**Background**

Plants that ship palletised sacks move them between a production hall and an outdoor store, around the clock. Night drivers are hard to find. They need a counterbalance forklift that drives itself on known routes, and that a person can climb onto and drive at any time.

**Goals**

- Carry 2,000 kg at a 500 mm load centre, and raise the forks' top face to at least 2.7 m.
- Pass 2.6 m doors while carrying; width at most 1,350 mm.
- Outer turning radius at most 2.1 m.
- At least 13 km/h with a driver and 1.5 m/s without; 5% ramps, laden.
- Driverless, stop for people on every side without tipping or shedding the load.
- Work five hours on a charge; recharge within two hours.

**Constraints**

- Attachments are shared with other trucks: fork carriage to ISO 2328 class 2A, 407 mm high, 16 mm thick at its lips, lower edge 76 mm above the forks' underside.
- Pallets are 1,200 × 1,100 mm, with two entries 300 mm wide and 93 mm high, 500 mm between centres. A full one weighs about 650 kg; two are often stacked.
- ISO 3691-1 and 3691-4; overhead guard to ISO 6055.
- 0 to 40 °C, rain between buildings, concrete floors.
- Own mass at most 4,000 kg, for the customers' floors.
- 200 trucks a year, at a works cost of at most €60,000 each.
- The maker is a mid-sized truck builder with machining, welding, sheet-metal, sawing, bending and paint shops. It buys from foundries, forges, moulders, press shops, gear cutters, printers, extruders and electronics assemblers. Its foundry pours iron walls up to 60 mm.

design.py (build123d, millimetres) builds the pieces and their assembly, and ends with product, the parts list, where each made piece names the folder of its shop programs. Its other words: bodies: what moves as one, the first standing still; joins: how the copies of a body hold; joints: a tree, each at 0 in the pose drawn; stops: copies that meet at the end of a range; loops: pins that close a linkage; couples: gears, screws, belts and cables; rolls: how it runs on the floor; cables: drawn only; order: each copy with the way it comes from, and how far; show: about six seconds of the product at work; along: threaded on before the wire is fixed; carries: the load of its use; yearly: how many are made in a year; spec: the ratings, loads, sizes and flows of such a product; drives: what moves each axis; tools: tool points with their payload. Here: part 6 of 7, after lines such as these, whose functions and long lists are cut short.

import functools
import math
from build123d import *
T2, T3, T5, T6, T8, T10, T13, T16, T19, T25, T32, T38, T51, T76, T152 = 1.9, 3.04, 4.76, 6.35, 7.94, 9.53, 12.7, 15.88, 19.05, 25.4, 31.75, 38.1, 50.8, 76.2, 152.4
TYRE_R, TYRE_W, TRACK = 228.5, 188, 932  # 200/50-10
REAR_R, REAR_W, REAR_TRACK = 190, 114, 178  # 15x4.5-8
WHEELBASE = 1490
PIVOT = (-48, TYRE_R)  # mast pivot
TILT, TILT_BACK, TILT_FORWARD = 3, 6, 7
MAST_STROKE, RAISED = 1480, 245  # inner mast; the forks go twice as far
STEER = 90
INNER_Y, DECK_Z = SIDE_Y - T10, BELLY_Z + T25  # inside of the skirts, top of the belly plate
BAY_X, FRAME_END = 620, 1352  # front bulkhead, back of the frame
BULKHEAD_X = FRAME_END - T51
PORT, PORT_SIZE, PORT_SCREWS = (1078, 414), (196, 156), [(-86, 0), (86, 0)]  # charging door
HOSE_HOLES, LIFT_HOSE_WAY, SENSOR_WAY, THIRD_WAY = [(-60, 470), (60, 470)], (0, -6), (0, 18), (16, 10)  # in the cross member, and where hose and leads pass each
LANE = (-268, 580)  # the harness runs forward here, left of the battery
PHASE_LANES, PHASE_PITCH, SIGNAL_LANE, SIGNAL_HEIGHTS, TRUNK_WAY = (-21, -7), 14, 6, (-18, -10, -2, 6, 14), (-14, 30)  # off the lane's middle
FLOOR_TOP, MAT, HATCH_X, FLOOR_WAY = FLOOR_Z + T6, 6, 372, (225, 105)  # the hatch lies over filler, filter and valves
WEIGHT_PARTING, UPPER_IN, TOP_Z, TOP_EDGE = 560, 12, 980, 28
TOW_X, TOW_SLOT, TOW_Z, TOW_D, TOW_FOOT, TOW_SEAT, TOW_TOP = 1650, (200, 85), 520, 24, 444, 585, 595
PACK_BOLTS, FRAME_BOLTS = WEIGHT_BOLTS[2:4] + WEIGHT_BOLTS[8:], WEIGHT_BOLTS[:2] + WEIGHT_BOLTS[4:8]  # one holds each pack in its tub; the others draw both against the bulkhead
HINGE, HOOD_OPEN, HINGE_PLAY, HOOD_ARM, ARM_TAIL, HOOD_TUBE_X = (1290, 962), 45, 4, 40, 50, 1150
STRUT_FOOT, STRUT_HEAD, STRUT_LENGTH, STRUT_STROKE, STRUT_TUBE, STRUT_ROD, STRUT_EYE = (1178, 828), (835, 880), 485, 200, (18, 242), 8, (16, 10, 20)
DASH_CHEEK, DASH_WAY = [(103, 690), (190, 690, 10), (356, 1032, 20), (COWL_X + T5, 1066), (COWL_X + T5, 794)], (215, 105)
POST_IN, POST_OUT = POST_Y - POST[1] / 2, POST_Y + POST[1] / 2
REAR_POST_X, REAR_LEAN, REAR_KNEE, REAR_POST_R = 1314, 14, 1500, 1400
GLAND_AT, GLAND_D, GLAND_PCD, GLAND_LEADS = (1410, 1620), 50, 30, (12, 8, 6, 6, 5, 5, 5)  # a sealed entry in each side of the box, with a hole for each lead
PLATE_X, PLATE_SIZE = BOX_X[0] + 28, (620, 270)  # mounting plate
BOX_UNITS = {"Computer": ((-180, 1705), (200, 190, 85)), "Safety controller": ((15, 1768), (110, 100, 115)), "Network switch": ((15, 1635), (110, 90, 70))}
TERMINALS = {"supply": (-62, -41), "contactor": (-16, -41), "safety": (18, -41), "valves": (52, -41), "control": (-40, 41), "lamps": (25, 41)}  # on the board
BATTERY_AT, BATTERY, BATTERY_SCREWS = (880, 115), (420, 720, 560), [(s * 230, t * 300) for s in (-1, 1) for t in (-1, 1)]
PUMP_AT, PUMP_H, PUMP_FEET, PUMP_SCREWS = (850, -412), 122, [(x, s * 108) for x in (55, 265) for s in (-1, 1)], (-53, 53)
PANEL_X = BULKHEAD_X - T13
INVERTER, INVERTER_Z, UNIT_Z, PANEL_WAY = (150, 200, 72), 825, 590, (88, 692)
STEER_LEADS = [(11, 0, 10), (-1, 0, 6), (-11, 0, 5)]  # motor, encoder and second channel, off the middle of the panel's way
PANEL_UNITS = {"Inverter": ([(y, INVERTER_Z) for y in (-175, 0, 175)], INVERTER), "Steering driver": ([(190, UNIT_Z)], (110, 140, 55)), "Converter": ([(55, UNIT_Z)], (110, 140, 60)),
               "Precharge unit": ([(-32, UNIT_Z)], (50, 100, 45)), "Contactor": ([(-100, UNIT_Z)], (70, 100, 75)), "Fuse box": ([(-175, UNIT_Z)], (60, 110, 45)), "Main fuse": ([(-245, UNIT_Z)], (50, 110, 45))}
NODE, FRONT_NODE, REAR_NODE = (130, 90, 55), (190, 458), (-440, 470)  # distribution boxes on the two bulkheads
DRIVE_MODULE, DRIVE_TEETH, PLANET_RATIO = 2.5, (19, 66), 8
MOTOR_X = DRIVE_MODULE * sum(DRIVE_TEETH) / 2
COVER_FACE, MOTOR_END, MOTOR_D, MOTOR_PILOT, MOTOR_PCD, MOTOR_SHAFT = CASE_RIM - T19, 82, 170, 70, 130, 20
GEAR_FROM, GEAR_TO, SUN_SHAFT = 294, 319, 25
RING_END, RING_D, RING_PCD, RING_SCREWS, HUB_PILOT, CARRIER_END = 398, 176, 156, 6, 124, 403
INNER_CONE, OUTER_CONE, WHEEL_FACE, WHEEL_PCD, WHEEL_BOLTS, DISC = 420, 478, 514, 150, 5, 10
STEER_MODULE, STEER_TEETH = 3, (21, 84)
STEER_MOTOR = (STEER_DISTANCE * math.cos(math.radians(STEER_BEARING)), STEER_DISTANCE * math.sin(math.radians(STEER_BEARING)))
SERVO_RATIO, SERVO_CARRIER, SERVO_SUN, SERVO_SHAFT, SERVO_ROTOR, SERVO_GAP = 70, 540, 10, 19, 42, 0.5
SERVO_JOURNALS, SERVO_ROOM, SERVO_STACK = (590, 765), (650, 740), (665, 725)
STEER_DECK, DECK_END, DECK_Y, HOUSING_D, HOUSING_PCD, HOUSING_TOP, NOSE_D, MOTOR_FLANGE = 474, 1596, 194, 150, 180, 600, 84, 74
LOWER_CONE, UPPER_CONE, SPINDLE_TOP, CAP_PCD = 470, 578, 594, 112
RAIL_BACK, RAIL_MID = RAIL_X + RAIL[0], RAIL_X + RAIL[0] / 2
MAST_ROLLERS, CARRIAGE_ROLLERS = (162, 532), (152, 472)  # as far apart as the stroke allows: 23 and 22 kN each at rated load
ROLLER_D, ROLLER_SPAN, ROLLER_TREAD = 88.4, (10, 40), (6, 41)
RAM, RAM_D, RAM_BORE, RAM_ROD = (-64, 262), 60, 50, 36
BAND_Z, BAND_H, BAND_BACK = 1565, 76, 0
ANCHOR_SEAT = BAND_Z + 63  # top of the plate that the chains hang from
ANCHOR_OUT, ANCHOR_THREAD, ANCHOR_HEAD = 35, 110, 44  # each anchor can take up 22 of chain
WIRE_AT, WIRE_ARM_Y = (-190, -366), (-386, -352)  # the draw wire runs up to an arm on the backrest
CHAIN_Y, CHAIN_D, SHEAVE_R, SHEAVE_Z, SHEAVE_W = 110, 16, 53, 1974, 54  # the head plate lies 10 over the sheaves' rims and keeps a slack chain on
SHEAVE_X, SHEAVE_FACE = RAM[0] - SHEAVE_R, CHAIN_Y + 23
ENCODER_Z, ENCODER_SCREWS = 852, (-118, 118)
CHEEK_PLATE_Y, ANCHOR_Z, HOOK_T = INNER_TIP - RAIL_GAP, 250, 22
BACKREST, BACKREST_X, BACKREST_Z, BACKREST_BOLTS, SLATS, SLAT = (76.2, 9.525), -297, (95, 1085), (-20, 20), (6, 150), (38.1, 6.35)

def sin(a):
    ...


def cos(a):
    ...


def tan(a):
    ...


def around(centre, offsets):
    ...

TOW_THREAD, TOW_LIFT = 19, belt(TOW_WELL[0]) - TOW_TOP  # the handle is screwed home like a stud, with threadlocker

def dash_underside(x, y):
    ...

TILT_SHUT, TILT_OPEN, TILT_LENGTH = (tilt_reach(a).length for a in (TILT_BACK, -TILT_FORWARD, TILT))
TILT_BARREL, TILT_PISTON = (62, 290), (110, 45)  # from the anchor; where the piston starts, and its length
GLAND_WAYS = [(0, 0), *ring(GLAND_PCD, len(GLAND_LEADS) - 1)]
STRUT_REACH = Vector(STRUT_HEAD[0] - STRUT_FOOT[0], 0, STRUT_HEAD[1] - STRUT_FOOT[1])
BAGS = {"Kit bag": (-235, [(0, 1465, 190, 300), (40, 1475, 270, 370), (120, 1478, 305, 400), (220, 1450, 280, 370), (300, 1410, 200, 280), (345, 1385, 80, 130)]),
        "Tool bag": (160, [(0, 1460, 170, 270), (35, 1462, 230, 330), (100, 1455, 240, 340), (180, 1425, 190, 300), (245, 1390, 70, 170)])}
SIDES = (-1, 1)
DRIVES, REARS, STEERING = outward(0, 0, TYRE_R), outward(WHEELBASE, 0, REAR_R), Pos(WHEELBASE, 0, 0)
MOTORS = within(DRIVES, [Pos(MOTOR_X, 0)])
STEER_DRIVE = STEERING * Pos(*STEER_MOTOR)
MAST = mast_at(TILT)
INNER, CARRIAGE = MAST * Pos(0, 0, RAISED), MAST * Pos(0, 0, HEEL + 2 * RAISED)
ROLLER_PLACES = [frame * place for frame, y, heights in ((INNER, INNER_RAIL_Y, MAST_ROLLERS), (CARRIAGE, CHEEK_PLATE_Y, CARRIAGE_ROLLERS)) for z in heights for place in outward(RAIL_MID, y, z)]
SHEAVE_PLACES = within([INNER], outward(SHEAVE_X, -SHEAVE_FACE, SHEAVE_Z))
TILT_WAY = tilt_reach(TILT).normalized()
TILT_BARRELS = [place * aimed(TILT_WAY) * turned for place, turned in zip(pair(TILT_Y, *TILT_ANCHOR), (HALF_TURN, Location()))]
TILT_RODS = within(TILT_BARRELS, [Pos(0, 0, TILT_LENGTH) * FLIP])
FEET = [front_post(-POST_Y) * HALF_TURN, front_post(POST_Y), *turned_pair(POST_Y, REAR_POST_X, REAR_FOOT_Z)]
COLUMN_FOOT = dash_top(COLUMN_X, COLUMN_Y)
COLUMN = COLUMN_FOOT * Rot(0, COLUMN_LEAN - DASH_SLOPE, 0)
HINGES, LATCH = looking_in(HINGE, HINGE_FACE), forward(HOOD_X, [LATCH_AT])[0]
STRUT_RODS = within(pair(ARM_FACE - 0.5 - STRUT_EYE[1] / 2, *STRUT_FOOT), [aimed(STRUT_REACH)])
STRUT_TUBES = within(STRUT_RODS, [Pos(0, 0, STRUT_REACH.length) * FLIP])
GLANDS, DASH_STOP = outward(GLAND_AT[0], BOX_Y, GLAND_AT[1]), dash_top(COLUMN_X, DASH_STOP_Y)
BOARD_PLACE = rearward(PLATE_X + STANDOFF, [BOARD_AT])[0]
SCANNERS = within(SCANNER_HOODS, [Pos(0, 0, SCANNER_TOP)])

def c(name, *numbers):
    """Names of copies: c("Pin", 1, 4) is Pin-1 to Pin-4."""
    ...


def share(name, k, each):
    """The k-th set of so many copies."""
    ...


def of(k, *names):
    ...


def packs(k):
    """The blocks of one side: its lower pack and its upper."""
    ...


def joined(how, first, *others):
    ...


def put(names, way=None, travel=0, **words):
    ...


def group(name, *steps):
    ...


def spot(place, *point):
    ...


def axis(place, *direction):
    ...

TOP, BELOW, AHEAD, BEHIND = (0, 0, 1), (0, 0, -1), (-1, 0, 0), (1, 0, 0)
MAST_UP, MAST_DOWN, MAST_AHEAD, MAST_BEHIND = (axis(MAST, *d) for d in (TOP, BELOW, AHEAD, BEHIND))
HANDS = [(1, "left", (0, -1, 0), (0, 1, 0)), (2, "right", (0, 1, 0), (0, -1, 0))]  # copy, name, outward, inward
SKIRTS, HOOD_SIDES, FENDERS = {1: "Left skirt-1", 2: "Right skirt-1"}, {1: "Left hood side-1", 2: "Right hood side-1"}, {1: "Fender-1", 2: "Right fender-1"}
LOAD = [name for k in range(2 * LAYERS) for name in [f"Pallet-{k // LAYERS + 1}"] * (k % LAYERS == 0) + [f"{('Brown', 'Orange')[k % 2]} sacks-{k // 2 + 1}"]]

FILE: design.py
bodies = {
    "frame": ["Belly plate-1"],
    "steering": [*of(1, "Spindle", "Wheel carrier", "Steering gear", "Spindle bearing cone", "Rear axle", "Magnet holder", "Encoder magnet"), "Wheel bearing cone-3", "Slotted nut-3", *c("Gear screw", 1, 6), *c("Hub bearing cone", 1, 4), *c("Hub spacer", 1, 2), *c("Axle nut", 1, 2)],
    "steering pinion": [*of(1, "Steering output", "Steering pinion"), *of(3, "Pinion washer", "Pinion screw")], "steering rotor": ["Steering rotor-1"],
    "mast": [*of(1, "Mast foot", "Mast web", "Cylinder shelf", "Middle band", "Anchor plate", "Top tie", "Height encoder", "Inclinometer"),
             *[name for k in (1, 2) for name in of(k, "Outer rail", "Mast lug", "Pivot bush", "Lift cylinder", "Cylinder circlip", "Cylinder collar", "Rupture valve", "Clevis", "Tilt pin", "Keeper screw", "Chain anchor", "Anchor nut")], *c("Anchor nut", 5, 6), *c("Mast sensor screw", 1, 4)],
    "inner mast": [*of(1, "Head plate", "Head rib"), *c("Roller stub", 1, 4), *c("Roller race", 1, 4), *[name for k in (1, 2) for name in of(k, "Inner rail", "Inner tie", "Sheave lug", "Sheave stub", "Sheave race", "Sheave screw", "Lift rod", "Rod bolt")]],
    "carriage": [*of(1, "Carriage plate", "Anchor bar", "Pallet camera", "Wire arm"), *c("Roller stub", 5, 8), *c("Roller race", 5, 8), *c("Chain anchor", 3, 4), *c("Anchor nut", 3, 4), *c("Anchor nut", 7, 8), *c("Backrest slat", 1, SLATS[0]), *c("Backrest bolt", 1, 8), *c("Mast sensor screw", 5, 6),
                 *[name for k in (1, 2) for name in of(k, "Carriage bar", "Roller plate", "Fork", "Fork latch", "Backrest post", "Backrest rail")], *LOAD],
    "hand wheel": of(1, "Column shaft", "Hand wheel"),
    "hood": [*of(1, "Hood top", "Hood tube", "Hood latch", "Seat plate", "Armrest stay", "Grommet", "Seat", "Belt retractor", "Belt buckle", "Armrest"), *HOOD_SIDES.values(), *c("Strut screw", 3, 4), *c("Seat screw", 1, 4), *c("Latch screw", 1, 4),
             *[name for k in (1, 2) for name in of(k, "Hood arm", "Strut lug", "Belt bolt", "Armrest screw")]],
    "latch": ["Latch handle-1"], "tow pin": of(1, "Tow pin", "Tow handle"), **{bag.lower(): of(1, bag) for bag in BAGS},
    **{f"roller {k}": [f"Roller-{k}"] for k in range(1, 9)},
}
LIFT_RANGE = [-RAISED, MAST_STROKE - RAISED]

joints = [
    {"name": "steer", "type": "hinge", "on": "frame", "moves": "steering", "at": spot(STEERING, 0, 0, LOWER_CONE), "axis": TOP, "range": [-STEER, STEER]},
    {"name": "steering pinion", "type": "hinge", "on": "frame", "moves": "steering pinion", "at": spot(STEER_DRIVE, 0, 0, STEER_DECK), "axis": TOP},
    {"name": "steering rotor", "type": "hinge", "on": "frame", "moves": "steering rotor", "at": spot(STEER_DRIVE, 0, 0, sum(SERVO_STACK) / 2), "axis": TOP},
    {"name": "tilt", "type": "hinge", "on": "frame", "moves": "mast", "at": [PIVOT[0], 0, PIVOT[1]], "axis": (0, 1, 0), "range": [-TILT_FORWARD - TILT, TILT_BACK - TILT]},
    {"name": "lift", "type": "slide", "on": "mast", "moves": "inner mast", "at": spot(MAST, RAIL_MID, 0, BAND_Z), "axis": MAST_UP, "range": LIFT_RANGE},
    {"name": "carriage", "type": "slide", "on": "inner mast", "moves": "carriage", "at": spot(CARRIAGE, RAIL_MID, 0, CARRIAGE_ROLLERS[1]), "axis": MAST_UP, "range": LIFT_RANGE},
    {"name": "hand wheel", "type": "hinge", "on": "frame", "moves": "hand wheel", "at": spot(COLUMN, 0, 0, 300), "axis": axis(COLUMN), "holds_by": ["Steering column-1", "Column shaft-1"]},
    {"name": "hood", "type": "hinge", "on": "frame", "moves": "hood", "at": [HINGE[0], 0, HINGE[1]], "axis": (0, 1, 0), "range": [0, HOOD_OPEN], "after": {"latch": 90}, "holds_by": of(1, "Gas strut tube", "Gas strut rod")},
    {"name": "latch", "type": "hinge", "on": "hood", "moves": "latch", "at": spot(LATCH, 0, 0, 5), "axis": axis(LATCH), "range": [0, 90], "holds_by": of(1, "Hood latch", "Latch handle")},
    {"name": "tow pin", "type": "slide", "on": "frame", "moves": "tow pin", "at": [TOW_X, 0, TOW_SEAT - 10], "axis": TOP, "range": [0, TOW_LIFT], "holds_by": "hand"},
    *[{"name": bag.lower(), "type": "slide", "on": "frame", "moves": bag.lower(), "at": [rows[0][1], y, TOP_Z + T3], "axis": BEHIND, "range": [0, 600], "loose": True} for bag, (y, rows) in BAGS.items()],
    *[{"name": f"roller {k}", "type": "hinge", "on": "inner mast" if k <= 4 else "carriage", "moves": f"roller {k}", "at": spot(place, 0, 0, sum(ROLLER_SPAN) / 2), "axis": (0, 1, 0)} for k, place in enumerate(ROLLER_PLACES, 1)],
]
couples = [
    {"follows": "steering pinion", "drive": "steer", "ratio": -STEER_TEETH[1] / STEER_TEETH[0], "between": ["Steering pinion-1", "Steering gear-1"]},
    {"follows": "steering rotor", "drive": "steering pinion", "ratio": SERVO_RATIO, "between": of(1, "Steering rotor", "Steering output"), "unit": True},
    {"follows": "carriage", "drive": "lift", "ratio": 1, "cable": True},
]
# The safety controller reads the carriage's height, lift pressure, tilt, steering angle, wheel speed, hand wheel and pedals, each on two channels, and keeps these limits:
#   Full speed (driverless 2 m/s) needs the travel pose: forks 0.3 to 0.55 m up, clear of the front scanner's plane, and 3 degrees or more back. Speed falls with the steering angle, to 0.15 g sideways.
#   In any other pose the truck creeps at 0.3 m/s, and at 0.1 m/s if tilted forward: laden at full height, a dead stop tips it only from 0.41 and 0.24 m/s.
#   A protective stop is a watched ramp of the motors, 0.1 g in the travel pose and 0.04 g out of it; the scanners' fields are that long, and are switched by speed and steering.
#   The spring brakes close at rest, or if the ramp is missed. Alone they give 0.16 g laden; in the travel pose the rear wheels lift at 0.24 g.
#   With the forks above 1 m forward tilt ends at 3 degrees, and with more forward tilt the lift ends at 1 m.
#   The rated load weighs in at 117 bar; over 120 bar the lift ends at 0.3 m. Empty forks give 17 bar and slack chains 5: under 10 bar lowering stops, and travel too until the chains are taut.
#   The truck stops if two channels differ, or if steering or braking does not follow the driver. Manned, it moves only with the seat taken and the belt buckled.
drives = [
    {"joint": "steer", "by": ["Steering motor-1", "Steering rotor-1"], "rated": 750, "peak": 1100, "speed": 45, "brake": True},
    {"joint": "tilt", "by": ["Tilt cylinder-1", "Tilt rod-1"], "rated": 31500, "peak": 35000, "speed": 3, "brake": True},
    {"joint": "lift", "by": ["Lift cylinder-1", "Lift rod-1"], "rated": 56000, "peak": 62000, "speed": 200, "brake": True},
]
stops = [
    *[{"joint": "lift", "at": end, "between": of(1, "Lift cylinder", "Lift rod")} for end in LIFT_RANGE],
    {"joint": "hood", "at": 0, "between": of(1, "Hood arm", "Front bulkhead")}, {"joint": "hood", "at": HOOD_OPEN, "between": ["Hood arm-1", "Hinge screw-3"]},
    {"joint": "tow pin", "at": 0, "between": of(1, "Tow pin", "Lower counterweight")}, {"joint": "tow pin", "at": TOW_LIFT, "between": of(1, "Tow pin", "Upper counterweight")},
]
loops = []
# Frame, mast, carriage, guard and bumper are MAG welded; hood and control box are TIG welded. The carriage bars are welded along both edges, from end to end.
# The oil-tight faces of cover, gear case, reducer and hub housing are closed with anaerobic sealant
joins = [
    *joined("weld", "Belly plate-1", "Front bulkhead-1", "Rear bulkhead-1", "Tank wall-1"), *joined("weld", "Rear bulkhead-1", "Steering deck-1"),
    *joined("weld", "Tank wall-1", "Front bulkhead-1", "Oil filler-1", "Return head-1"), ["Axle plate-1", "Suction elbow-1", "weld"], ["Axle plate-2", "Tank boss-1", "weld"],
    *[join for lug in c("Pivot lug", 1, 4) for join in joined("weld", lug, "Tie bar-1", "Cross member-1")],
    *joined("weld", "Spindle-1", "Wheel carrier-1"), *joined("press", "Rear axle-1", "Wheel carrier-1"), *joined("glue", "Magnet holder-1", "Encoder magnet-1"),
    *joined("press", "Spindle-1", "Spindle bearing cone-1", "Wheel bearing cone-3"), *joined("press", "Steering housing-1", "Spindle bearing cup-1", "Wheel bearing cup-3", "Spindle seal-1"),
    *[[*of(k, "Roller stub", "Roller race"), "press"] for k in range(1, 9)], *[[*of(k, "Sheave stub", "Sheave race"), "press"] for k in (1, 2)],
    *joined("weld", "Mast web-1", "Mast foot-1", "Cylinder shelf-1"), *joined("weld", "Middle band-1", "Anchor plate-1"), ["Head plate-1", "Head rib-1", "weld"], ["Backrest rail-2", "Wire arm-1", "weld"],
    *joined("snap", "Cross member-1", *c("Mast lead bush", 1, 2)), *[[*of(k, "Tilt hose bush", "Axle plate"), "snap"] for k in (1, 2)],
    ["Lane bush-1", "Front bulkhead-1", "snap"], ["Panel bush-1", "Controller panel-1", "snap"],
    ["Scanner pad-1", "Scanner hood-3", "weld"], *joined("press", "Rear bulkhead-1", *c("Weight dowel", 1, 2)), *joined("press", "Lower counterweight-1", *c("Weight dowel", 3, 4)),
    *[join for slat in c("Backrest slat", 1, SLATS[0]) for join in joined("weld", slat, *c("Backrest rail", 1, 2))],
    *joined("weld", "Roof plate-1", "Roof tube-2", "Rear roof tube-1", "Roof visor-1"), *joined("weld", "Front post-1", "Grab handle-1"), *joined("weld", "Cowl-1", "Column bracket-1"),
    *joined("weld", "Seat plate-1", "Hood top-1", "Armrest stay-1"), ["Hood tube-1", "Hood top-1", "weld"], *joined("press", "Hand wheel-1", "Column shaft-1"), *joined("glue", "Floor plate-1", "Floor mat-1"), *joined("glue", "Floor hatch-1", "Hatch mat-1"),
    *joined("weld", "Box shell-1", "Mounting plate-1", "Tower-1"), *joined("weld", "Tower-1", "Tower cap-1"), *joined("glue", "Box door-1", "Door gasket-1"),
    *joined("weld", "Bumper-1", *c("Bumper tab", 1, 6)), *joined("glue", "Bumper-1", "Safety edge-1"), *joined("press", "Bumper-1", *c("Tube plug", 1, 2)),
    *joined("rests", LOAD[0], *c("Fork", 1, 2)), *[[upper, lower, "rests"] for lower, upper in zip(LOAD, LOAD[1:])],
]
for k, hand, out, _ in HANDS:
    wheel, sun, rotor, rear, barrel, rod, sheave, strut_rod, strut = (f"{hand} {name}" for name in ("wheel", "sun", "rotor", "rear wheel", "tilt barrel", "tilt rod", "sheave", "strut rod", "strut tube"))
    bodies |= {
        wheel: [*of(k, "Wheel shaft", "Slotted nut", "Reducer carrier", "Front rim", "Front tyre", "Wheel bearing cone", "Outer bearing cone"), *share("Wheel bolt", k, WHEEL_BOLTS)],
        sun: of(k, "Reducer sun", "Drive gear", "Sun bearing inner"),
        rotor: of(k, "Drive rotor", "Drive pinion", "Pinion key", "Pinion washer", "Pinion screw", "Brake disc", "Encoder wheel"),
        rear: [*of(k, "Rear hub", "Hub seal", "Hub cap", "Rear rim", "Rear tyre"), *share("Hub bearing cup", k, 2), *share("Rear wheel bolt", k, WHEEL_BOLTS)],
        barrel: of(k, "Tilt cylinder"), rod: of(k, "Tilt rod"), sheave: of(k, "Sheave"), strut_rod: of(k, "Gas strut rod"), strut: of(k, "Gas strut tube"),
    }
    joints += [
        {"name": wheel, "type": "hinge", "on": "frame", "moves": wheel, "at": spot(DRIVES[k - 1], 0, 0, TRACK / 2), "axis": (0, 1, 0)},
        {"name": sun, "type": "hinge", "on": "frame", "moves": sun, "at": spot(DRIVES[k - 1], 0, 0, GEAR_TO), "axis": (0, 1, 0)},
        {"name": rotor, "type": "hinge", "on": "frame", "moves": rotor, "at": spot(MOTORS[k - 1], 0, 0, COVER_FACE), "axis": (0, 1, 0)},
        {"name": rear, "type": "hinge", "on": "steering", "moves": rear, "at": spot(REARS[k - 1], 0, 0, REAR_TRACK / 2), "axis": (0, 1, 0)},
        {"name": barrel, "type": "hinge", "on": "frame", "moves": barrel, "at": spot(TILT_BARRELS[k - 1], 0, 0, 0), "axis": (0, 1, 0)},
        {"name": rod, "type": "slide", "on": barrel, "moves": rod, "at": spot(TILT_BARRELS[k - 1], 0, 0, TILT_BARREL[1]), "axis": list(TILT_WAY), "range": [TILT_SHUT - TILT_LENGTH, TILT_OPEN - TILT_LENGTH]},
        {"name": sheave, "type": "hinge", "on": "inner mast", "moves": sheave, "at": spot(SHEAVE_PLACES[k - 1], 0, 0, SHEAVE_W / 2), "axis": (0, 1, 0)},
        {"name": strut_rod, "type": "hinge", "on": "frame", "moves": strut_rod, "at": spot(STRUT_RODS[k - 1], 0, 0, 0), "axis": (0, 1, 0)},
        {"name": strut, "type": "slide", "on": strut_rod, "moves": strut, "at": spot(STRUT_TUBES[k - 1], 0, 0, STRUT_TUBE[1]), "axis": axis(STRUT_RODS[k - 1]), "range": [STRUT_LENGTH - STRUT_REACH.length - way for way in (STRUT_STROKE, 0)]},
    ]
    loops += [{"between": [rod, "mast"], "at": spot(TILT_RODS[k - 1], 0, 0, 0), "axis": (0, 1, 0)}, {"between": [strut, "hood"], "at": spot(STRUT_TUBES[k - 1], 0, 0, 0), "axis": (0, 1, 0)}]
    couples += [
        {"follows": sun, "drive": wheel, "ratio": PLANET_RATIO, "between": of(k, "Reducer sun", "Reducer carrier"), "unit": True},
        {"follows": rotor, "drive": sun, "ratio": -DRIVE_TEETH[1] / DRIVE_TEETH[0], "between": of(k, "Drive pinion", "Drive gear")},
    ]
    drives.append({"joint": wheel, "by": of(k, "Drive stator", "Drive rotor"), "rated": 600, "peak": 1280, "speed": 1040, "brake": True})
    joins += [
        *joined("weld", f"Axle plate-{k}", "Belly plate-1", "Front bulkhead-1", "Cross member-1", "Tie bar-1", "Tank wall-1", FENDERS[k], *of(k, "Step plate", "Step wall", "Post outrigger"), f"Clevis-{k + 2}"),
        *joined("weld", SKIRTS[k], "Belly plate-1", "Front bulkhead-1", "Rear bulkhead-1", FENDERS[k], f"Step riser-{k}"),
        *joined("weld", FENDERS[k], *of(k, "Fender lip", "Cheek")), *joined("weld", f"Step plate-{k}", *of(k, "Step riser", "Step wall")),
        *joined("weld", f"Step wall-{k}", f"Clevis-{k + 2}", f"Cheek-{k}"), [*of(k, "Post outrigger", "Cheek"), "weld"],
        *joined("weld", "Rear bulkhead-1", f"Deck gusset-{k}", f"Post pad-{k}"), [f"Deck gusset-{k}", "Steering deck-1", "weld"],
        *[[lower, upper, "weld"] for pack in packs(k) for lower, upper in zip(pack, pack[1:])],
        *joined("press", f"Hub housing-{k}", *of(k, "Wheel bearing cup", "Outer bearing cup", "Wheel seal")), *joined("press", f"Wheel shaft-{k}", *of(k, "Wheel bearing cone", "Outer bearing cone")),
        [f"Reducer sun-{k}", f"Sun bearing inner-{k}", "press"], [f"Drive rotor-{k}", f"Encoder wheel-{k}", "press"], *joined("press", f"Gear case-{k}", *share("Cover dowel", k, 2)),
        *joined("press", f"Rear hub-{k}", *share("Hub bearing cup", k, 2), *of(k, "Hub seal", "Hub cap")),
        *joined("weld", f"Outer rail-{k}", *of(1, "Mast foot", "Cylinder shelf", "Middle band", "Anchor plate", "Top tie"), f"Clevis-{k}"),
        *joined("weld", f"Mast lug-{k}", "Mast web-1", "Cylinder shelf-1"), [f"Mast lug-{k}", f"Pivot bush-{k}", "press"],
        [*of(k, "Cylinder circlip", "Lift cylinder"), "snap"], [f"Cylinder collar-{k}", "Anchor plate-1", "press"],
        *joined("weld", f"Inner rail-{k}", *c("Inner tie", 1, 2), "Head plate-1"), *joined("weld", f"Sheave lug-{k}", "Head plate-1", f"Sheave stub-{k}"),
        *joined("weld", f"Inner rail-{k}", f"Roller stub-{k}", f"Roller stub-{k + 2}"), *joined("weld", f"Roller plate-{k}", f"Roller stub-{k + 4}", f"Roller stub-{k + 6}"),
        [f"Carriage bar-{k}", "Carriage plate-1", "weld"], *joined("weld", f"Roller plate-{k}", *c("Carriage bar", 1, 2), "Anchor bar-1"),
        *joined("weld", f"Backrest post-{k}", *c("Backrest rail", 1, 2)),
        *joined("weld", f"Front post-{k}", *c("Roof tube", 1, 2), "Rear roof tube-1", "Roof plate-1", "Cowl-1", *of(k, "Post foot", "Post cap", "Rail cover", "Lamp tab", "Dash cheek")),
        *joined("weld", f"Rear post-{k}", f"Post foot-{k + 2}", *of(k, "Post cap", "Rail cover", "Box bracket", "Hinge plate")), [f"Rear post-{k}", f"Cable tie-{k}", "tie"],
        [HOOD_SIDES[k], "Hood top-1", "weld"], *joined("weld", f"Hood arm-{k}", "Hood top-1", "Hood tube-1", f"Strut lug-{k}"),
        *joined("weld", f"Box side-{k}", "Box shell-1", f"Door stud-{k}", *share("Box spacer", k, 3)), *joined("weld", f"Corner plate-{k}", "Bumper-1", f"Scanner hood-{k}"),
        *[[*of(k, lamp, f"{lamp} glass"), "glue"] for lamp in ("Head lamp", "Turn lamp", "Beacon")],
    ]


def drive_unit(k, hand, out, inward):
    """One front drive, built on the bench."""
    return group(
        f"{hand} drive", put(f"Hub housing-{k}"),
        put(of(k, "Outer bearing cup", "Outer bearing cone"), out, 60), put(f"Wheel seal-{k}", out, 30), put(f"Wheel shaft-{k}", out, 140),
        put(of(k, "Wheel bearing cup", "Wheel bearing cone"), inward, 80), put(f"Slotted nut-{k}", inward, 60),
        put(of(k, "Reducer ring", "Reducer carrier", "Reducer sun"), inward, 60),
        put(f"Gear case-{k}", inward, 120), put(share("Ring screw", k, RING_SCREWS), inward, 170), put(share("Cover dowel", k, 2), inward, 30), put(of(k, "Drain plug", "Breather plug"), out, 30),
        put(f"Drive gear-{k}", inward, 70), put(of(k, "Sun bearing inner", "Sun bearing outer"), inward, 40),
        group(f"{hand} motor", put(of(k, "Drive stator", "Drive rotor")), put(f"Case cover-{k}", out, 80), put(share("Motor screw", k, 4), out, 90), put(f"Pinion key-{k}", BEHIND, 120),
              put(f"Drive pinion-{k}", out, 50), put(f"Pinion washer-{k}", out, 30), put(f"Pinion screw-{k}", out, 40),
              put(of(k, "Brake body", "Brake disc"), inward, 90), put(share("Brake screw", k, 3), inward, 100), put(of(k, "Encoder case", "Encoder wheel"), inward, 40), put(share("Encoder screw", k, 2), inward, 50)),
        put(f"@{hand} motor", inward, 80), put(share("Cover screw", k, 8), inward, 320))


def rear_hub(k, hand, out, inward):
    return [group(f"{hand} hub", put(f"Rear hub-{k}"), put(of(2 * k - 1, "Hub bearing cup", "Hub bearing cone"), inward, 50), put(f"Hub seal-{k}", inward, 30)), put(f"@{hand} hub", out, 130),
            put(f"Hub spacer-{k}", out, 90), put(of(2 * k, "Hub bearing cup", "Hub bearing cone"), out, 60), put(f"Axle nut-{k}", out, 50), put(f"Hub cap-{k}", out, 40),
            put(of(k, "Rear rim", "Rear tyre"), out, 140), put(share("Rear wheel bolt", k, WHEEL_BOLTS), out, 80)]


def filled_tub(n, name, mouth):
    """A counterweight with its two packs, which go in by its open side and are bolted there on the bench."""
    welded = [group(f"{name.lower()} {hand} pack", put(pack[0]), *[put(block, TOP, 40) for block in pack[1:]]) for k, hand, *_ in HANDS for pack in [packs(k)[n - 1]]]
    return group(f"{name.lower()} weight", put(f"{name} counterweight-1"), *[step for pack in welded for step in (pack, put(f"@{pack['group']}", mouth, 650))],
                 put(share("Weight washer", len(FRAME_BOLTS) // 2 + n, 2), AHEAD, 40), put(share("Block bolt", n, 2), AHEAD, 110))


def both_hands(steps):
    return [step for hand in HANDS for step in steps(*hand)]


order = [
    # frame
    put("Belly plate-1"), put("Front bulkhead-1", TOP, 60), put("Rear bulkhead-1", TOP, 60), put(c("Axle plate", 1, 2), TOP, 700), put("Tank wall-1", TOP, 560), put(["Oil filler-1", "Return head-1"], TOP, 480),
    put("Tie bar-1", BELOW, 60), put("Cross member-1", TOP, 340), put(c("Pivot lug", 1, 4), AHEAD, 160),
    put("Steering deck-1", BEHIND, 120), put(c("Deck gusset", 1, 2), TOP, 340), put(c("Post pad", 1, 2), TOP, 220),
    *both_hands(lambda k, hand, out, _: [
        put(("Suction elbow-1", "Tank boss-1")[k - 1], out, 260), put(FENDERS[k], out, 260), put(f"Step plate-{k}", out, 260), put(f"Step riser-{k}", out, 40), put(SKIRTS[k], out, 40), put(f"Fender lip-{k}", out, 40), put(f"Step wall-{k}", TOP, 200),
        put(f"Clevis-{k + 2}", TOP, 160), put(f"Cheek-{k}", TOP, 200), put(f"Post outrigger-{k}", TOP, 220)]),
    put("Skirt grommet-1", (0, -1, 0), 30), put("Charge door-1", (0, 1, 0), 80), put(c("Port screw", 1, 2), (0, 1, 0), 40), put("Tank plug-1", BELOW, 30), put("Horn-1", AHEAD, 120),
    put([*c("Bay grommet", 1, 2), "Lane bush-1", *c("Mast lead bush", 1, 2)], BEHIND, 40), put("Feed hose bush-1", (0, -1, 0), 40), *both_hands(lambda k, hand, out, inward: [put(f"Tilt hose bush-{k}", inward, 40)]),
    # drives and steering
    *both_hands(lambda k, hand, out, inward: [
        drive_unit(k, hand, out, inward), put(f"@{hand} drive", out, 600), put(share("Case bolt", k, 7), out, 280), put(of(k, "Front rim", "Front tyre"), out, 220), put(share("Wheel bolt", k, WHEEL_BOLTS), out, 80)]),
    group("steering unit", put("Wheel carrier-1"), put("Spindle-1", TOP, 40), put("Rear axle-1", (0, 1, 0), 180), put("Steering gear-1", TOP, 220), put(c("Gear screw", 1, 6), TOP, 220),
          # both cups are pressed while the bare housing lies on the press table; the upper cone follows on the spindle
          group("spindle housing", put("Steering housing-1"), put("Wheel bearing cup-3", TOP, 70), put(of(1, "Spindle bearing cup", "Spindle bearing cone"), BELOW, 60), put("Spindle seal-1", BELOW, 30)), put("@spindle housing", TOP, 170),
          put("Wheel bearing cone-3", TOP, 70), put("Slotted nut-3", TOP, 50), put("Magnet holder-1", TOP, 30), put("Encoder magnet-1", TOP, 30), *both_hands(rear_hub)),
    put("@steering unit", BELOW, 650), put(c("Housing screw", 1, 6), TOP, 380),
    # counterweight, hydraulics and electrics
    put(c("Weight dowel", 1, 2), BEHIND, 60), filled_tub(1, "Lower", TOP), put("@lower weight", BEHIND, 420), put(c("Weight dowel", 3, 4), TOP, 60),
    put(c("Weight washer", 1, 4), AHEAD, 40), put(c("Weight bolt", 1, 4), AHEAD, 160), group("tow pin", put("Tow pin-1"), put("Tow handle-1", TOP, 30)), put("@tow pin", TOP, 400),
    filled_tub(2, "Upper", BELOW), put("@upper weight", TOP, 320), put(c("Weight washer", 5, 6), AHEAD, 40), put(c("Weight bolt", 5, 6), AHEAD, 160),
    put("Steering encoder-1", TOP, 400), put(c("Cap screw", 1, 3), TOP, 400),
    group("steering drive", put(of(1, "Steering motor", "Steering rotor", "Steering output")), put("Steering pinion-1", BELOW, 60), put("Pinion washer-3", BELOW, 30), put("Pinion screw-3", BELOW, 40)),
    put("@steering drive", TOP, 600), put(c("Steering motor screw", 1, 4), TOP, 500),
    group("panel", put("Controller panel-1"), put([*c("Inverter", 1, 3), *of(1, "Steering driver", "Converter", "Contactor", "Main fuse", "Fuse box", "Precharge unit")], AHEAD, 40), put(c("Unit screw", 1, 18), AHEAD, 120)),
    put("@panel", TOP, 560), put(c("Panel screw", 1, 4), AHEAD, 130), put("Panel bush-1", AHEAD, 130), put(c("Terminal cover", 1, 3), AHEAD, 40), put(c("Terminal cover screw", 1, 6), AHEAD, 60),
    put(c("Distribution box", 1, 2), AHEAD, 40), put(c("Unit screw", 19, 22), AHEAD, 90),
    group("pump unit", put("Pump motor-1"), put("Pump-1", AHEAD, 40), put(c("Pump screw", 1, 2), AHEAD, 160)), put("@pump unit", TOP, 900), put(c("Pump motor bolt", 1, 4), TOP, 900),
    put("Valve block-1", TOP, 620), put(c("Valve screw", 1, 2), AHEAD, 110), put("Pressure sensor-1", (0, 1, 0), 40),
    group("striker", put("Striker plate-1"), put("Striker bolt-1", AHEAD, 30)), put("@striker", TOP, 60), put(c("Striker washer", 1, 2), AHEAD, 30), put(c("Striker screw", 1, 2), AHEAD, 60),
    # mast
    group("mast", put("Mast foot-1"), put(c("Outer rail", 1, 2), MAST_UP, 40), put("Mast web-1", MAST_BEHIND, 60), put("Cylinder shelf-1", MAST_BEHIND, 60), put(c("Mast lug", 1, 2), MAST_BEHIND, 100),
          put("Middle band-1", MAST_BEHIND, 280), put("Anchor plate-1", MAST_UP, 520), put("Top tie-1", MAST_BEHIND, 280),
          *both_hands(lambda k, hand, out, _: [put(f"Clevis-{k}", out, 60)]), put(c("Pivot bush", 1, 2), (0, -1, 0), 60),
          put(c("Anchor nut", 1, 2), MAST_UP, 500), put(c("Chain anchor", 1, 2), MAST_UP, 520), put(c("Anchor nut", 5, 6), MAST_DOWN, 80),
          *both_hands(lambda k, hand, out, inward: [group(f"{hand} ram", put(of(k, "Lift cylinder", "Lift rod")), put(f"Cylinder collar-{k}", MAST_DOWN, 1320)), put(f"@{hand} ram", MAST_UP, 1750),
                                                    put(f"Cylinder circlip-{k}", MAST_DOWN, 30), put(f"Rupture valve-{k}", inward, 40)]),
          group("inner mast", put(c("Inner rail", 1, 2)), put(c("Inner tie", 1, 2), MAST_BEHIND, 60), put("Head plate-1", MAST_UP, 40),
                *both_hands(lambda k, hand, out, inward: [group(f"sheave lug {k}", put(f"Sheave lug-{k}"), put(f"Sheave stub-{k}", inward, 110)), put(f"@sheave lug {k}", MAST_BEHIND, 160),
                                                          put([f"Roller stub-{n}" for n in (k, k + 2)], out, 40)]),
                put("Head rib-1", MAST_BEHIND, 40),
                *both_hands(lambda k, hand, out, _: [*[put(names, path=[list(Vector(out) * 60), list(Vector(MAST_AHEAD) * 220)]) for names in (of(k, "Sheave race", "Sheave"), f"Sheave screw-{k}")],
                                                     *[put(of(n, "Roller race", "Roller"), out, 40) for n in (k, k + 2)]]),
                group("carriage", put("Carriage plate-1"), put(c("Carriage bar", 1, 2), MAST_BEHIND, 40), put(c("Roller plate", 1, 2), MAST_BEHIND, 40), put("Anchor bar-1", MAST_BEHIND, 120),
                      *both_hands(lambda k, hand, out, _: [put([f"Roller stub-{n}" for n in (k + 4, k + 6)], out, 360)]),
                      *both_hands(lambda k, hand, out, _: [put(of(n, "Roller race", "Roller"), out, 360) for n in (k + 4, k + 6)]),
                      put(c("Anchor nut", 3, 4), MAST_UP, 300), put(c("Chain anchor", 3, 4), MAST_UP, 340), put(c("Anchor nut", 7, 8), MAST_DOWN, 200), put("Pallet camera-1", MAST_UP, 320), put(c("Mast sensor screw", 5, 6), MAST_UP, 320)),
                put("@carriage", MAST_DOWN, 720)),
          put("@inner mast", MAST_UP, 2000), put(c("Rod bolt", 1, 2), MAST_UP, 70)),
    put("@mast", AHEAD, 400),
    *both_hands(lambda k, hand, out, inward: [
        put(f"Pivot pin-{k}", path=[list(Vector(inward) * 185), list(Vector(MAST_AHEAD) * 400 + Vector(MAST_UP) * 60)]), put(f"Pivot set screw-{k}", AHEAD, 260),
        put(of(k, "Tilt cylinder", "Tilt rod"), path=[(0, 0, 260), list(Vector(out) * 300)]),
        put(f"Tilt pin-{k}", out, 200), put(f"Keeper screw-{k}", out, 200), put(f"Tilt pin-{k + 2}", inward, 140), put(f"Keeper screw-{k + 2}", inward, 80),
        put(f"Fork-{k}", out, 340), put(f"Fork latch-{k}", MAST_UP, 60)]),
    group("front scanner", put("Scanner pad-1"), put("Scanner hood-3", TOP, 30), put("Scanner-3", (0, 1, 0), 160), put(share("Scanner screw", 3, 4), TOP, 30)),
    put("@front scanner", path=[(0, 0, 20), (-360, 0, 0)]), put(c("Pad screw", 1, 2), path=[(0, 0, 600), (400, 0, 0), (0, 0, 400)]),
    put("Height encoder-1", (0, -1, 0), 220), put(c("Mast sensor screw", 1, 2), (0, -1, 0), 220), put("Inclinometer-1", (0, 1, 0), 220), put(c("Mast sensor screw", 3, 4), (0, 1, 0), 220),
    group("backrest", put(c("Backrest rail", 1, 2)), put(c("Backrest slat", 1, SLATS[0]), MAST_AHEAD, 80), *both_hands(lambda k, hand, out, _: [put(f"Backrest post-{k}", out, 30)]), put("Wire arm-1", MAST_UP, 30)),
    put("@backrest", MAST_AHEAD, 1300), *both_hands(lambda k, hand, out, _: [put(share("Backrest bolt", k, 4), out, 90)]),
    # driver's place
    put("Floor plate-1", TOP, 400), put(c("Floor screw", 1, 4), TOP, 400), put("Floor mat-1", TOP, 400), put("Floor grommet-1", TOP, 400), put(c("Pedal", 1, 2), TOP, 400), put(c("Pedal screw", 1, 4), TOP, 400),
    group("guard", put(c("Front post", 1, 2)), put([*c("Roof tube", 1, 2), "Rear roof tube-1"], TOP, 120), put("Roof plate-1", TOP, 40), put("Roof visor-1", AHEAD, 140), put(c("Post foot", 1, 2), BELOW, 40), put(c("Post cap", 1, 2), BELOW, 40), put(c("Rear post", 1, 2), BEHIND, 160),
          put(c("Post foot", 3, 4), BELOW, 140), *both_hands(lambda k, hand, out, _: [put(f"Rail cover-{k}", out, 40)]), put(c("Box bracket", 1, 2), BEHIND, 120), put(c("Hinge plate", 1, 2), BEHIND, 220), put(c("Lamp tab", 1, 2), AHEAD, 380),
          put("Grab handle-1", BEHIND, 60), put("Cowl-1", AHEAD, 200), put("Column bracket-1", BEHIND, 60), put(c("Dash cheek", 1, 2), BEHIND, 300),
          *both_hands(lambda k, hand, out, inward: [put(f"Hinge screw-{k + 2}", inward, 40)])),
    put("@guard", path=[(0, 0, 500), (400, 0, 0), (0, 0, 1200)]), put(c("Foot bolt", 1, 4), path=[list(Vector(axis(FEET[1])) * 150), (0, 0, 900)]), put(c("Foot bolt", 5, 8), path=[(0, 0, 50), (-250, 0, 0), (0, 0, 400)]),
    put("Dash-1", BEHIND, 200), put(c("Dash screw", 1, 6), BEHIND, 40), put("Display-1", axis(COLUMN_FOOT), 40), put(c("Display screw", 1, 2), axis(COLUMN_FOOT), 100),
    put(of(3, "Stop station", "Stop button"), axis(DASH_STOP), 40), put(c("Dash stop screw", 1, 2), axis(DASH_STOP), 100),
    put(c("Column spacer", 1, 2), axis(COLUMN_FOOT), 40), put(of(1, "Steering column", "Column shaft"), axis(COLUMN_FOOT), 40), put(c("Column screw", 1, 2), axis(COLUMN_FOOT), 40), put("Column cover-1", axis(COLUMN), 330), put(c("Shroud screw", 1, 2), axis(COLUMN), 100), put("Hand wheel-1", axis(COLUMN), 60),
    # automation
    group("control box", put("Box shell-1"), put("Mounting plate-1", BEHIND, 280), *both_hands(lambda k, hand, out, _: [put(f"Box side-{k}", out, 40), put(share("Box spacer", k, 3), out, 40), put(f"Door stud-{k}", out, 20)]),
          put("Tower-1", TOP, 40), put("Tower cap-1", TOP, 40), *both_hands(lambda k, hand, out, inward: [put(f"Cable gland-{k}", out, 40), put(f"Gland nut-{k}", inward, 40)]),
          put(c("Antenna", 1, 2), TOP, 220), put(c("Antenna nut", 1, 2), BELOW, 40),
          put(of(1, "Computer", "Safety controller", "Network switch"), BEHIND, 260), put(c("Box screw", 1, 6), BEHIND, 260), put(c("Standoff", 1, 4), BEHIND, 260),
          put("Stop and valve board-1", BEHIND, 260), put(c("Board screw", 1, 4), BEHIND, 260),
          put("Roof lidar-1", TOP, 40), put(c("Tower screw", 1, 2), TOP, 120), put(of(1, "Rear camera", "Rear lidar"), BEHIND, 200), put(c("Tower screw", 3, 6), BEHIND, 200)),
    put(c("Tail lamp", 1, 2), BEHIND, 460), put(c("Stud nut", 4, 5), AHEAD, 40), put("@control box", BEHIND, 460),
    *both_hands(lambda k, hand, out, inward: [
        put(share("Bracket screw", k, 3), out, 120), put(of(k, "Head lamp", "Head lamp glass"), TOP, 40), put(of(k, "Turn lamp", "Turn lamp glass"), BELOW, 30), put(of(k, "Beacon", "Beacon glass"), out, 80),
        put(of(k, "Stop station", "Stop button"), out, 80), put(share("Stop screw", k, 2), out, 80), put(f"Stud nut-{k}", path=[list(Vector(inward) * 30), (0, 0, -300)]), put(f"Cable tie-{k}", in_place="tied")]),
    put("Side lamp-1", (0, -1, 0), 80), put("Blanking plug-1", (0, 1, 0), 40), put("Mirror-1", path=[(0, 80, 0), (400, 0, -300), (0, -700, 0)]), put("Stud nut-3", (0, -1, 0), 40),
    group("bumper", put("Bumper-1"), put(c("Bumper tab", 1, 6), BELOW, 30), put(c("Corner plate", 1, 2), TOP, 30), put(c("Scanner hood", 1, 2), TOP, 30), put("Safety edge-1", BEHIND, 1600), put(c("Tube plug", 1, 2), AHEAD, 30),
          *[put(f"Scanner-{k}", axis(SCANNERS[k - 1], 0, s, 0), 160) for k, s in enumerate(SIDES, 1)], put(c("Scanner screw", 1, 8), TOP, 30)),
    put("@bumper", BEHIND, 1500), put(c("Bumper screw", 1, 6), BELOW, 40),
    # last, what comes off for service
    put("Battery-1", path=[(12, 0, 540), (0, 1400, 0)]), put(c("Battery bolt", 1, 4), TOP, 900),
    group("hood", put("Hood top-1"), *both_hands(lambda k, hand, out, _: [put(HOOD_SIDES[k], out, 40)]), put(c("Hood arm", 1, 2), (1, 0, -1), 300), put("Hood tube-1", BELOW, 400), put(c("Strut lug", 1, 2), BELOW, 400),
          put("Seat plate-1", TOP, 100), put("Armrest stay-1", TOP, 40), put("Grommet-1", TOP, 20), put(of(1, "Hood latch", "Latch handle"), AHEAD, 40), put(c("Latch screw", 1, 4), BEHIND, 40),
          *both_hands(lambda k, hand, out, inward: [put(of(k, "Gas strut rod", "Gas strut tube"), inward, 40), put(f"Strut screw-{k + 2}", inward, 60)])),
    put("@hood", path=[(-80, 0, 0), (0, 0, 335), (0, 1300, 0)]),
    # these go in from inboard, while a hoist holds the hood's nose up
    *both_hands(lambda k, hand, out, inward: [put(f"Hinge shim-{k}", path=[(-40, 0, -45), list(Vector(inward) * 100), (40, 0, 45), list(Vector(inward) * 300), (200, 0, 0), (0, 0, 200)]),
                                              put(f"Hinge screw-{k}", path=[list(Vector(inward) * 400), (200, 0, 0), (0, 0, 200)]),
                                              put(f"Strut screw-{k}", path=[list(Vector(inward) * 400), (12, 0, HINGE[1] - STRUT_FOOT[1]), (300, 0, 0), (0, 0, 200)])]),
    put("Rear lid-1", TOP, 30), put(c("Lid screw", 1, 4), TOP, 40),
    put("Seat-1", TOP, 60), put(c("Seat screw", 1, 4), TOP, 60), put(of(1, "Belt retractor", "Belt buckle"), path=[(-120, 0, 0), (0, 0, 400)]),
    *both_hands(lambda k, hand, out, _: [put(f"Belt bolt-{k}", out, 60)]), put("Armrest-1", TOP, 60), put(c("Armrest screw", 1, 2), BELOW, 40),
    put("Return filter-1", TOP, 500), group("hatch", put("Floor hatch-1"), put("Hatch mat-1", TOP, 20)), put("@hatch", path=[(0, 0, 5), (0, 900, 0)]), put(c("Floor screw", 5, 8), TOP, 130),
    group("door", put("Box door-1"), put("Door gasket-1", AHEAD, 50), put("Radio-1", BEHIND, 40), put(c("Radio screw", 1, 2), BEHIND, 80), put(c("Radio nut", 1, 2), AHEAD, 50)),
    put("@door", (1, 0, 1), 70), *both_hands(lambda k, hand, out, _: [put(share("Door screw", k, 2), out, 160)]),
    put(["Kit bag-1", "Tool bag-1"], BEHIND, 600), put(LOAD[0], MAST_AHEAD, 1200), *[put(name, MAST_AHEAD, 1400) for name in LOAD[1:]],
]


def lead(d, finish, *points):
    """A cable or hose along straight runs, bent at 3.6 diameters; a point is on the frame unless it is (body, point)."""
    on_body = [p[0] if len(p) == 2 else "frame" for p in points]
    at = [Vector(*(p[1] if len(p) == 2 else p)) for p in points]
    runs = [b - a for a, b in zip(at, at[1:])]
    room = [run.length * (0.98 if i in (0, len(runs) - 1) else 0.49) for i, run in enumerate(runs)]
    station = lambda i, shift, run: [on_body[i], [round(v, 1) for v in at[i] + run.normalized() * shift], [round(v, 3) for v in run.normalized()]]
    through = [station(0, 0, runs[0])]
    for i, (a, b) in enumerate(zip(runs, runs[1:]), 1):
        back = min(max(3.6 * d * tan(a.get_angle(b) / 2), 2), room[i - 1], room[i])
        through += [station(i, -back, a), station(i, back, b)]
    return {"d": d, "finish": finish, "through": [*through, station(-1, 0, runs[-1])]}


def riding(body, *points):
    """Points on the mast, inner mast or carriage, as they lie upright and lowered."""
    return [(body, spot({"mast": MAST, "inner mast": INNER, "carriage": CARRIAGE}[body], *p)) for p in points]


def over_sheave(y, r):
    """From the rear of a sheave over its top to its front."""
    return [["inner mast", spot(INNER, SHEAVE_X + r * cos(a), y, SHEAVE_Z + r * sin(a)), axis(INNER, -sin(a), 0, cos(a))] for a in (0, 45, 90, 135, 180)]


def chain(y):
    ends = [[body, spot(place, x, y, z + ANCHOR_OUT + ANCHOR_HEAD), way] for body, place, x, z, way in (("mast", MAST, RAM[0], ANCHOR_SEAT, MAST_UP), ("carriage", CARRIAGE, SHEAVE_X - SHEAVE_R, ANCHOR_Z + T25, MAST_DOWN))]
    return {"d": CHAIN_D, "finish": "blackened steel", "through": [ends[0], *over_sheave(y, SHEAVE_R), ends[1]]}


def plug(x, centre, k, out):
    """The k-th plug of a distribution box, and a point so far out in front of it."""
    y, z = centre[0] - 50 + 20 * (k % 6), centre[1] - 28 + 28 * (k // 6)
    return [(x - NODE[2], y, z), (x - NODE[2] - out, y, z)]


def front_plug(k, out=45):
    return plug(BAY_X, FRONT_NODE, k, out)


def rear_plug(k, out=45):
    return plug(BULKHEAD_X, REAR_NODE, k, out)


def terminal(name, k=0):
    """A plug on the board, and a point in front of it."""
    u, v = TERMINALS[name]
    return [tuple(spot(BOARD_PLACE, u + k, v, z)) for z in (11, 60)]


def entry(s, k):
    """The k-th way through a gland: a point outside the control box, and one inside."""
    return [tuple(spot(GLANDS[s > 0], *GLAND_WAYS[k], z)) for z in (70, -60)]


def up_post(s, k, dx, dy):
    """From under the hood, up a rear post and into the control box."""
    x, y = REAR_POST_X + 2 * dx + dy, s * (POST_IN - 8)
    return [(1245, s * (380 + dy), 870 - dx), (1333 + dx, s * (380 + dy), 870 - dx), (1333 + dx, s * (380 + dy), 1020), (x, y, 1130), (x, y, 1400), (x - 22, y, GLAND_AT[1] - 50 + dy), *entry(s, k)]


def to_roof(s, k):
    """From the board's lamp terminal through a gland, down in a drip loop and up the rear post."""
    (outside, (x, y, z)), lane = entry(s, k), 8 * (k - 4)
    across = [(x + 70, 150, z - 30), (x + 70, -200, z - 30)] * (s < 0)
    post = [(REAR_POST_X - (up - REAR_KNEE) * tan(REAR_LEAN) + lane, s * (POST_IN - 6), up) for up in (1680, 1880)]
    return [*terminal("lamps", lane / 2), *across, (x, y, z), outside, (1345, s * 432, GLAND_AT[1] - 50 + lane), *post]


def link(d, finish, x, start, end):
    """A lead between two units on the panel, each given as (unit, y, z) from its middle; it stands out as far as x."""
    a, b = ((PANEL_X - PANEL_UNITS[name][1][2], PANEL_UNITS[name][0][0][0] + y, UNIT_Z + z) for name, y, z in (start, end))
    return lead(d, finish, a, (x, *a[1:]), (x, *b[1:]), b)


def to_dash(x, y, place):
    """Up through the floor's grommet and the dash's underside, so far off their middles, to a unit on the dash."""
    return [*[(FLOOR_WAY[0] + x, FLOOR_WAY[1] + y, z) for z in (580, 780)], *[tuple(spot(dash_underside(DASH_WAY[0] + x, DASH_WAY[1] + y), 0, 0, z)) for z in (30, -25)], *[tuple(spot(place, 0, 0, z)) for z in (-50, 0)]]

def to_mast(k, way, end=-15):
    """Forward through a way of the left (0) or right (1) bush in the cross member."""
    return [(x, *around(HOSE_HOLES[k], [way])[0]) for x in (200, end)]


def on_hood(*points):
    return [("hood", p) for p in points]


RED, BLACK_LEAD, ORANGE, GREY_LEAD, HOSE = "red rubber", "black rubber", "orange rubber", "grey rubber", "black rubber"
STUD_X, STUD_Z, SOCKET_X, SOCKET_Z, LANE_X, PHASE_X = PANEL_X - INVERTER[2] - 10, INVERTER_Z - 70, PANEL_X - INVERTER[2] - 12, INVERTER_Z + 70, 1150, 1140
DRIVER_X, CONVERTER_X, CONTACTOR_X, FUSE_X, PRECHARGE_X = (PANEL_X - PANEL_UNITS[name][1][2] for name in ("Steering driver", "Converter", "Contactor", "Main fuse", "Precharge unit"))
PLUG_X, PLUG_Z, PUMP_Z, MOTOR_BOX_X, VALVE_X = BATTERY_AT[0] + 160, DECK_Z + BATTERY[2] + 25, DECK_Z + PUMP_H, MOTOR_X + MOTOR_D / 2 + 15, BAY_X - 80
COMPUTER_X, SAFETY_X, SWITCH_X = (PLATE_X + size[2] for _, size in BOX_UNITS.values())
INVERTERS = [y for y, _ in PANEL_UNITS["Inverter"][0]]  # pump, left drive, right drive
SIGNAL_Y, KEY_Z, (TRUNK,) = LANE[0] + SIGNAL_LANE, LANE[1] + SIGNAL_HEIGHTS[4], around(LANE, [TRUNK_WAY])
STEER_POWER, STEER_SIGNAL, STEER_SECOND = around(PANEL_WAY, [way[:2] for way in STEER_LEADS])

# Supply rails
#   80 V, 355 A: battery -> main fuse -> contactor (95 mm2) -> three inverters (350 A peak each, 50 mm2); each has its own minus lead, and a screwed cover over its studs. Both poles are insulated from the frame.
#   The fuse box guards the thin leads (10 mm2): ahead of the contactor 15 A to the converter and 5 A to the precharge unit, behind it 40 A to the steering driver.
#   The key and the stop button on the dash lie in the coil loop of the battery's own output contactor: either one makes the whole truck dead.
#   Charge, 200 A (70 mm2): door -> the battery's charge fuse and contactor. The pilot lead carries the battery's demand to the charger, and bars driving while a plug is in.
#   24 V, 25 A: converter -> rear distribution box -> front distribution box, and up the right post -> stop and valve board (8 A, fused at 10).
#   The board feeds computer, safety controller and network switch; the switch feeds radio, lidars and cameras.
#   24 V safe, two rails: each has a force-guided relay on the board, a channel of the safety controller, which reads it back, and a cable with no other live core. Either one stops the truck.
#     Safe 1, 0.5 A -> precharge unit, which fills the drives' capacitors through 33 ohm and passes it to the contactor's coil at 90%; the mirror contact comes back in the same cable.
#     Safe 2, 2.5 A -> valve coils, and torque enable of the inverters and the steering driver.
# Drivers and inputs
#   Drive motors: inverters 2 and 3, three phases each (25 mm2); their brakes and encoders by two leads each from the same inverter's socket.
#   Pump motor and its sensors: inverter 1. Steering motor, its brake and encoder, and the spindle's angle sensor: steering driver.
#   Valve coils, display, horn, pallet camera, and the first outputs of pedals and column: front distribution box. Armrest, battery management: rear box. The horn also sounds before each driverless start.
#   Safety controller, two channels each: the stop buttons on the posts; and through the boxes' terminals and the trunks the one on the dash, three scanners, safety edge, charge pilot,
#   height encoder, pressure sensor, inclinometer, seat and belt switches, and the second outputs of pedals, column, wheel encoders and the spindle's sensor, which it checks against the first ones on CAN.
#   It calls the inverters' quick stop and centres the valves, then opens both relays: the contactor drops, the valves lose their supply, the brakes close.
#   Lidars and cameras: network switch. Antennas: radio. Head lamps, each turn lamp, beacons, tail lamps (bright when braking) and status lamp: the board's six switches, commanded by the computer.
# Oil, 47 litres a minute: tank -> suction hose DN25 -> pump -> DN12 -> valve block -> DN10 to each lift cylinder, DN5 to each end of the tilt cylinders; back by DN16 through the filter.
cables = [
    *[chain(s * CHAIN_Y) for s in SIDES],
    lead(1.5, "steel", *riding("mast", (*WIRE_AT, ENCODER_Z + 108)), *riding("carriage", (*WIRE_AT, BACKREST_Z[1] + T10))),
    # 80 V. Only the plug's leads lie over the battery; the others pass behind it and down its left side
    lead(19, RED, (PLUG_X, -170, PLUG_Z), (1105, -170, PLUG_Z), (1180, -245, UNIT_Z + 30), (FUSE_X, -245, UNIT_Z + 30)),
    link(19, RED, LANE_X, ("Main fuse", 0, -25), ("Contactor", -18, -15)),
    *[lead(14, RED, (CONTACTOR_X, -80, z), (x, -80, z), (x, inverter + 50, 640), (x, inverter + 50, STUD_Z), (STUD_X, inverter + 50, STUD_Z)) for inverter, x, z in zip(INVERTERS[1:], (1146, 1129), (605, 588))],
    lead(14, RED, (CONTACTOR_X, -90, 625), (1146, -90, 625), (1146, INVERTERS[0] + 50, STUD_Z), (STUD_X, INVERTERS[0] + 50, STUD_Z)),
    *[lead(14, BLACK_LEAD, (x, y, PLUG_Z + 20), (x, y, 830), (1100, inverter - 50, 830), (LANE_X, inverter - 50, STUD_Z), (STUD_X, inverter - 50, STUD_Z)) for inverter, x, y in zip(INVERTERS, (970, 995, 970), (-120, -90, -60))],
    *[lead(17, colour, (PORT[0] + 68, 522, PORT[1] + dz), (1212, 522, PORT[1] + dz), (1212, 430, 520 + dz), (BATTERY_AT[0] + BATTERY[0] / 2, 430, 520 + dz)) for colour, dz in ((RED, 24), (BLACK_LEAD, -4))],
    link(14, RED, 1165, ("Contactor", -20, 10), ("Fuse box", -20, -40)), link(14, RED, 1165, ("Contactor", 20, -22), ("Fuse box", 12, 42)),
    link(8, RED, 1195, ("Fuse box", 0, -46), ("Converter", -35, -58)), link(8, RED, 1183, ("Fuse box", 18, -46), ("Steering driver", -20, -58)),
    link(6, RED, 1203, ("Fuse box", -12, 46), ("Precharge unit", -10, 42)), link(6, RED, 1190, ("Precharge unit", 12, 42), ("Contactor", 28, 30)),
    link(6, GREY_LEAD, 1190, ("Precharge unit", -10, -36), ("Contactor", 0, -40)),
    *[lead(8, BLACK_LEAD, (STUD_X + 5, inverter - 50, STUD_Z - 7.5), (STUD_X + 5, inverter - 50, STUD_Z - 42), (1168, inverter - 50, STUD_Z - 66), (1168, y, UNIT_Z + 62), (x, y, UNIT_Z + 62)) for inverter, x, y in zip(INVERTERS[1:], (CONVERTER_X, DRIVER_X), (15, 195))],
    *[lead(12, ORANGE, (STUD_X, INVERTERS[0] + k * 25, STUD_Z), (PHASE_X - k * 13, INVERTERS[0] + k * 25, STUD_Z), (PHASE_X - k * 13, -310, STUD_Z + 25), (1070 - k * 25, PUMP_AT[1], STUD_Z), (1070 - k * 25, PUMP_AT[1], PUMP_Z + 135)) for k in (-1, 0, 1)],
    *[lead(12, ORANGE, (STUD_X, y + k * 25, STUD_Z), (PHASE_X - k * 13, y + k * 25, STUD_Z), (PHASE_X - k * 13, y + k * 25 - 70, z), (PHASE_X - k * 13, lane, z), (1000, lane, LANE[1] + k * PHASE_PITCH), (x, lane, LANE[1] + k * PHASE_PITCH),
           (280, s * 152 + k * 25, LANE[1] + k * PHASE_PITCH), (280, s * 152 + k * 25, TYRE_R), (MOTOR_BOX_X, s * 152 + k * 25, TYRE_R))
      for s, y, z, lane, x in zip(SIDES, INVERTERS[1:], (700, 686), [LANE[0] + u for u in PHASE_LANES], (420, 300)) for k in (-1, 0, 1)],
    # brakes, encoders and steering
    *[lead(6, GREY_LEAD, (SOCKET_X, y + dy, SOCKET_Z), (LANE_X, y + dy, SOCKET_Z), (LANE_X, SIGNAL_Y, 860 + dz), (1000, SIGNAL_Y, LANE[1] + dz), (260, SIGNAL_Y, LANE[1] + dz), (MOTOR_X, s * at, 570), (MOTOR_X, s * at, TYRE_R + r))
      for s, y, lanes in zip(SIDES, INVERTERS[1:], (SIGNAL_HEIGHTS[:2], SIGNAL_HEIGHTS[2:4])) for dy, dz, (at, r) in zip((8 * s, 0), lanes, ((76, 74), (16, 28)))],
    *[lead(6, GREY_LEAD, *front_plug(k, 60), (400, 120 + 10 * k, 430), (250, s * 16, 420), (250, s * 16, TYRE_R), (MOTOR_X + 28, s * 16, TYRE_R)) for k, s in enumerate(SIDES)],
    lead(6, GREY_LEAD, (SOCKET_X, INVERTERS[0], SOCKET_Z), (1140, INVERTERS[0], SOCKET_Z), (1140, -330, 830), (1100, -440, 720), (1100, -440, PUMP_Z + 135)),
    lead(10, ORANGE, (DRIVER_X, 170, 640), (1185, 170, 640), (1185, *STEER_POWER), (1335, *STEER_POWER), (WHEELBASE + STEER_MOTOR[0], 20, 740), (WHEELBASE + STEER_MOTOR[0], STEER_MOTOR[1] - 40, 740)),
    lead(6, GREY_LEAD, (DRIVER_X, 150, 620), (1172, 150, 620), (1172, *STEER_SIGNAL), (1330, *STEER_SIGNAL), (WHEELBASE, 0, PANEL_WAY[1]), (WHEELBASE, 0, HOUSING_TOP + 30)),
    lead(5, GREY_LEAD, *rear_plug(15, 70), (1176, -300, 705), (1176, *STEER_SECOND), (1325, *STEER_SECOND), (WHEELBASE, -14, 705), (WHEELBASE, -14, HOUSING_TOP + 30)),
    # 24 V and CAN under the hood
    lead(10, BLACK_LEAD, *rear_plug(5, 70), (1176, -300, 490), (1176, 55, 490), (1176, 55, 570), (CONVERTER_X, 55, 570)),
    lead(6, GREY_LEAD, *rear_plug(17), (1200, -390, 860), (1170, -195, SOCKET_Z), (SOCKET_X, -195, SOCKET_Z)),
    *[lead(6, GREY_LEAD, (SOCKET_X, y + 20, SOCKET_Z), (1175, y + 20, SOCKET_Z), (1175, y + 155, SOCKET_Z), (SOCKET_X, y + 155, SOCKET_Z)) for y in INVERTERS[:2]],
    lead(6, GREY_LEAD, (SOCKET_X, 198, SOCKET_Z), (1170, 198, SOCKET_Z), (1170, 270, 840), (1170, 270, 620), (1195, 215, 620), (DRIVER_X, 215, 620)),
    lead(6, GREY_LEAD, *rear_plug(16, 100), (1140, -330, PLUG_Z), (1010, -260, PLUG_Z), (1010, BATTERY_AT[1] - 300, PLUG_Z)),
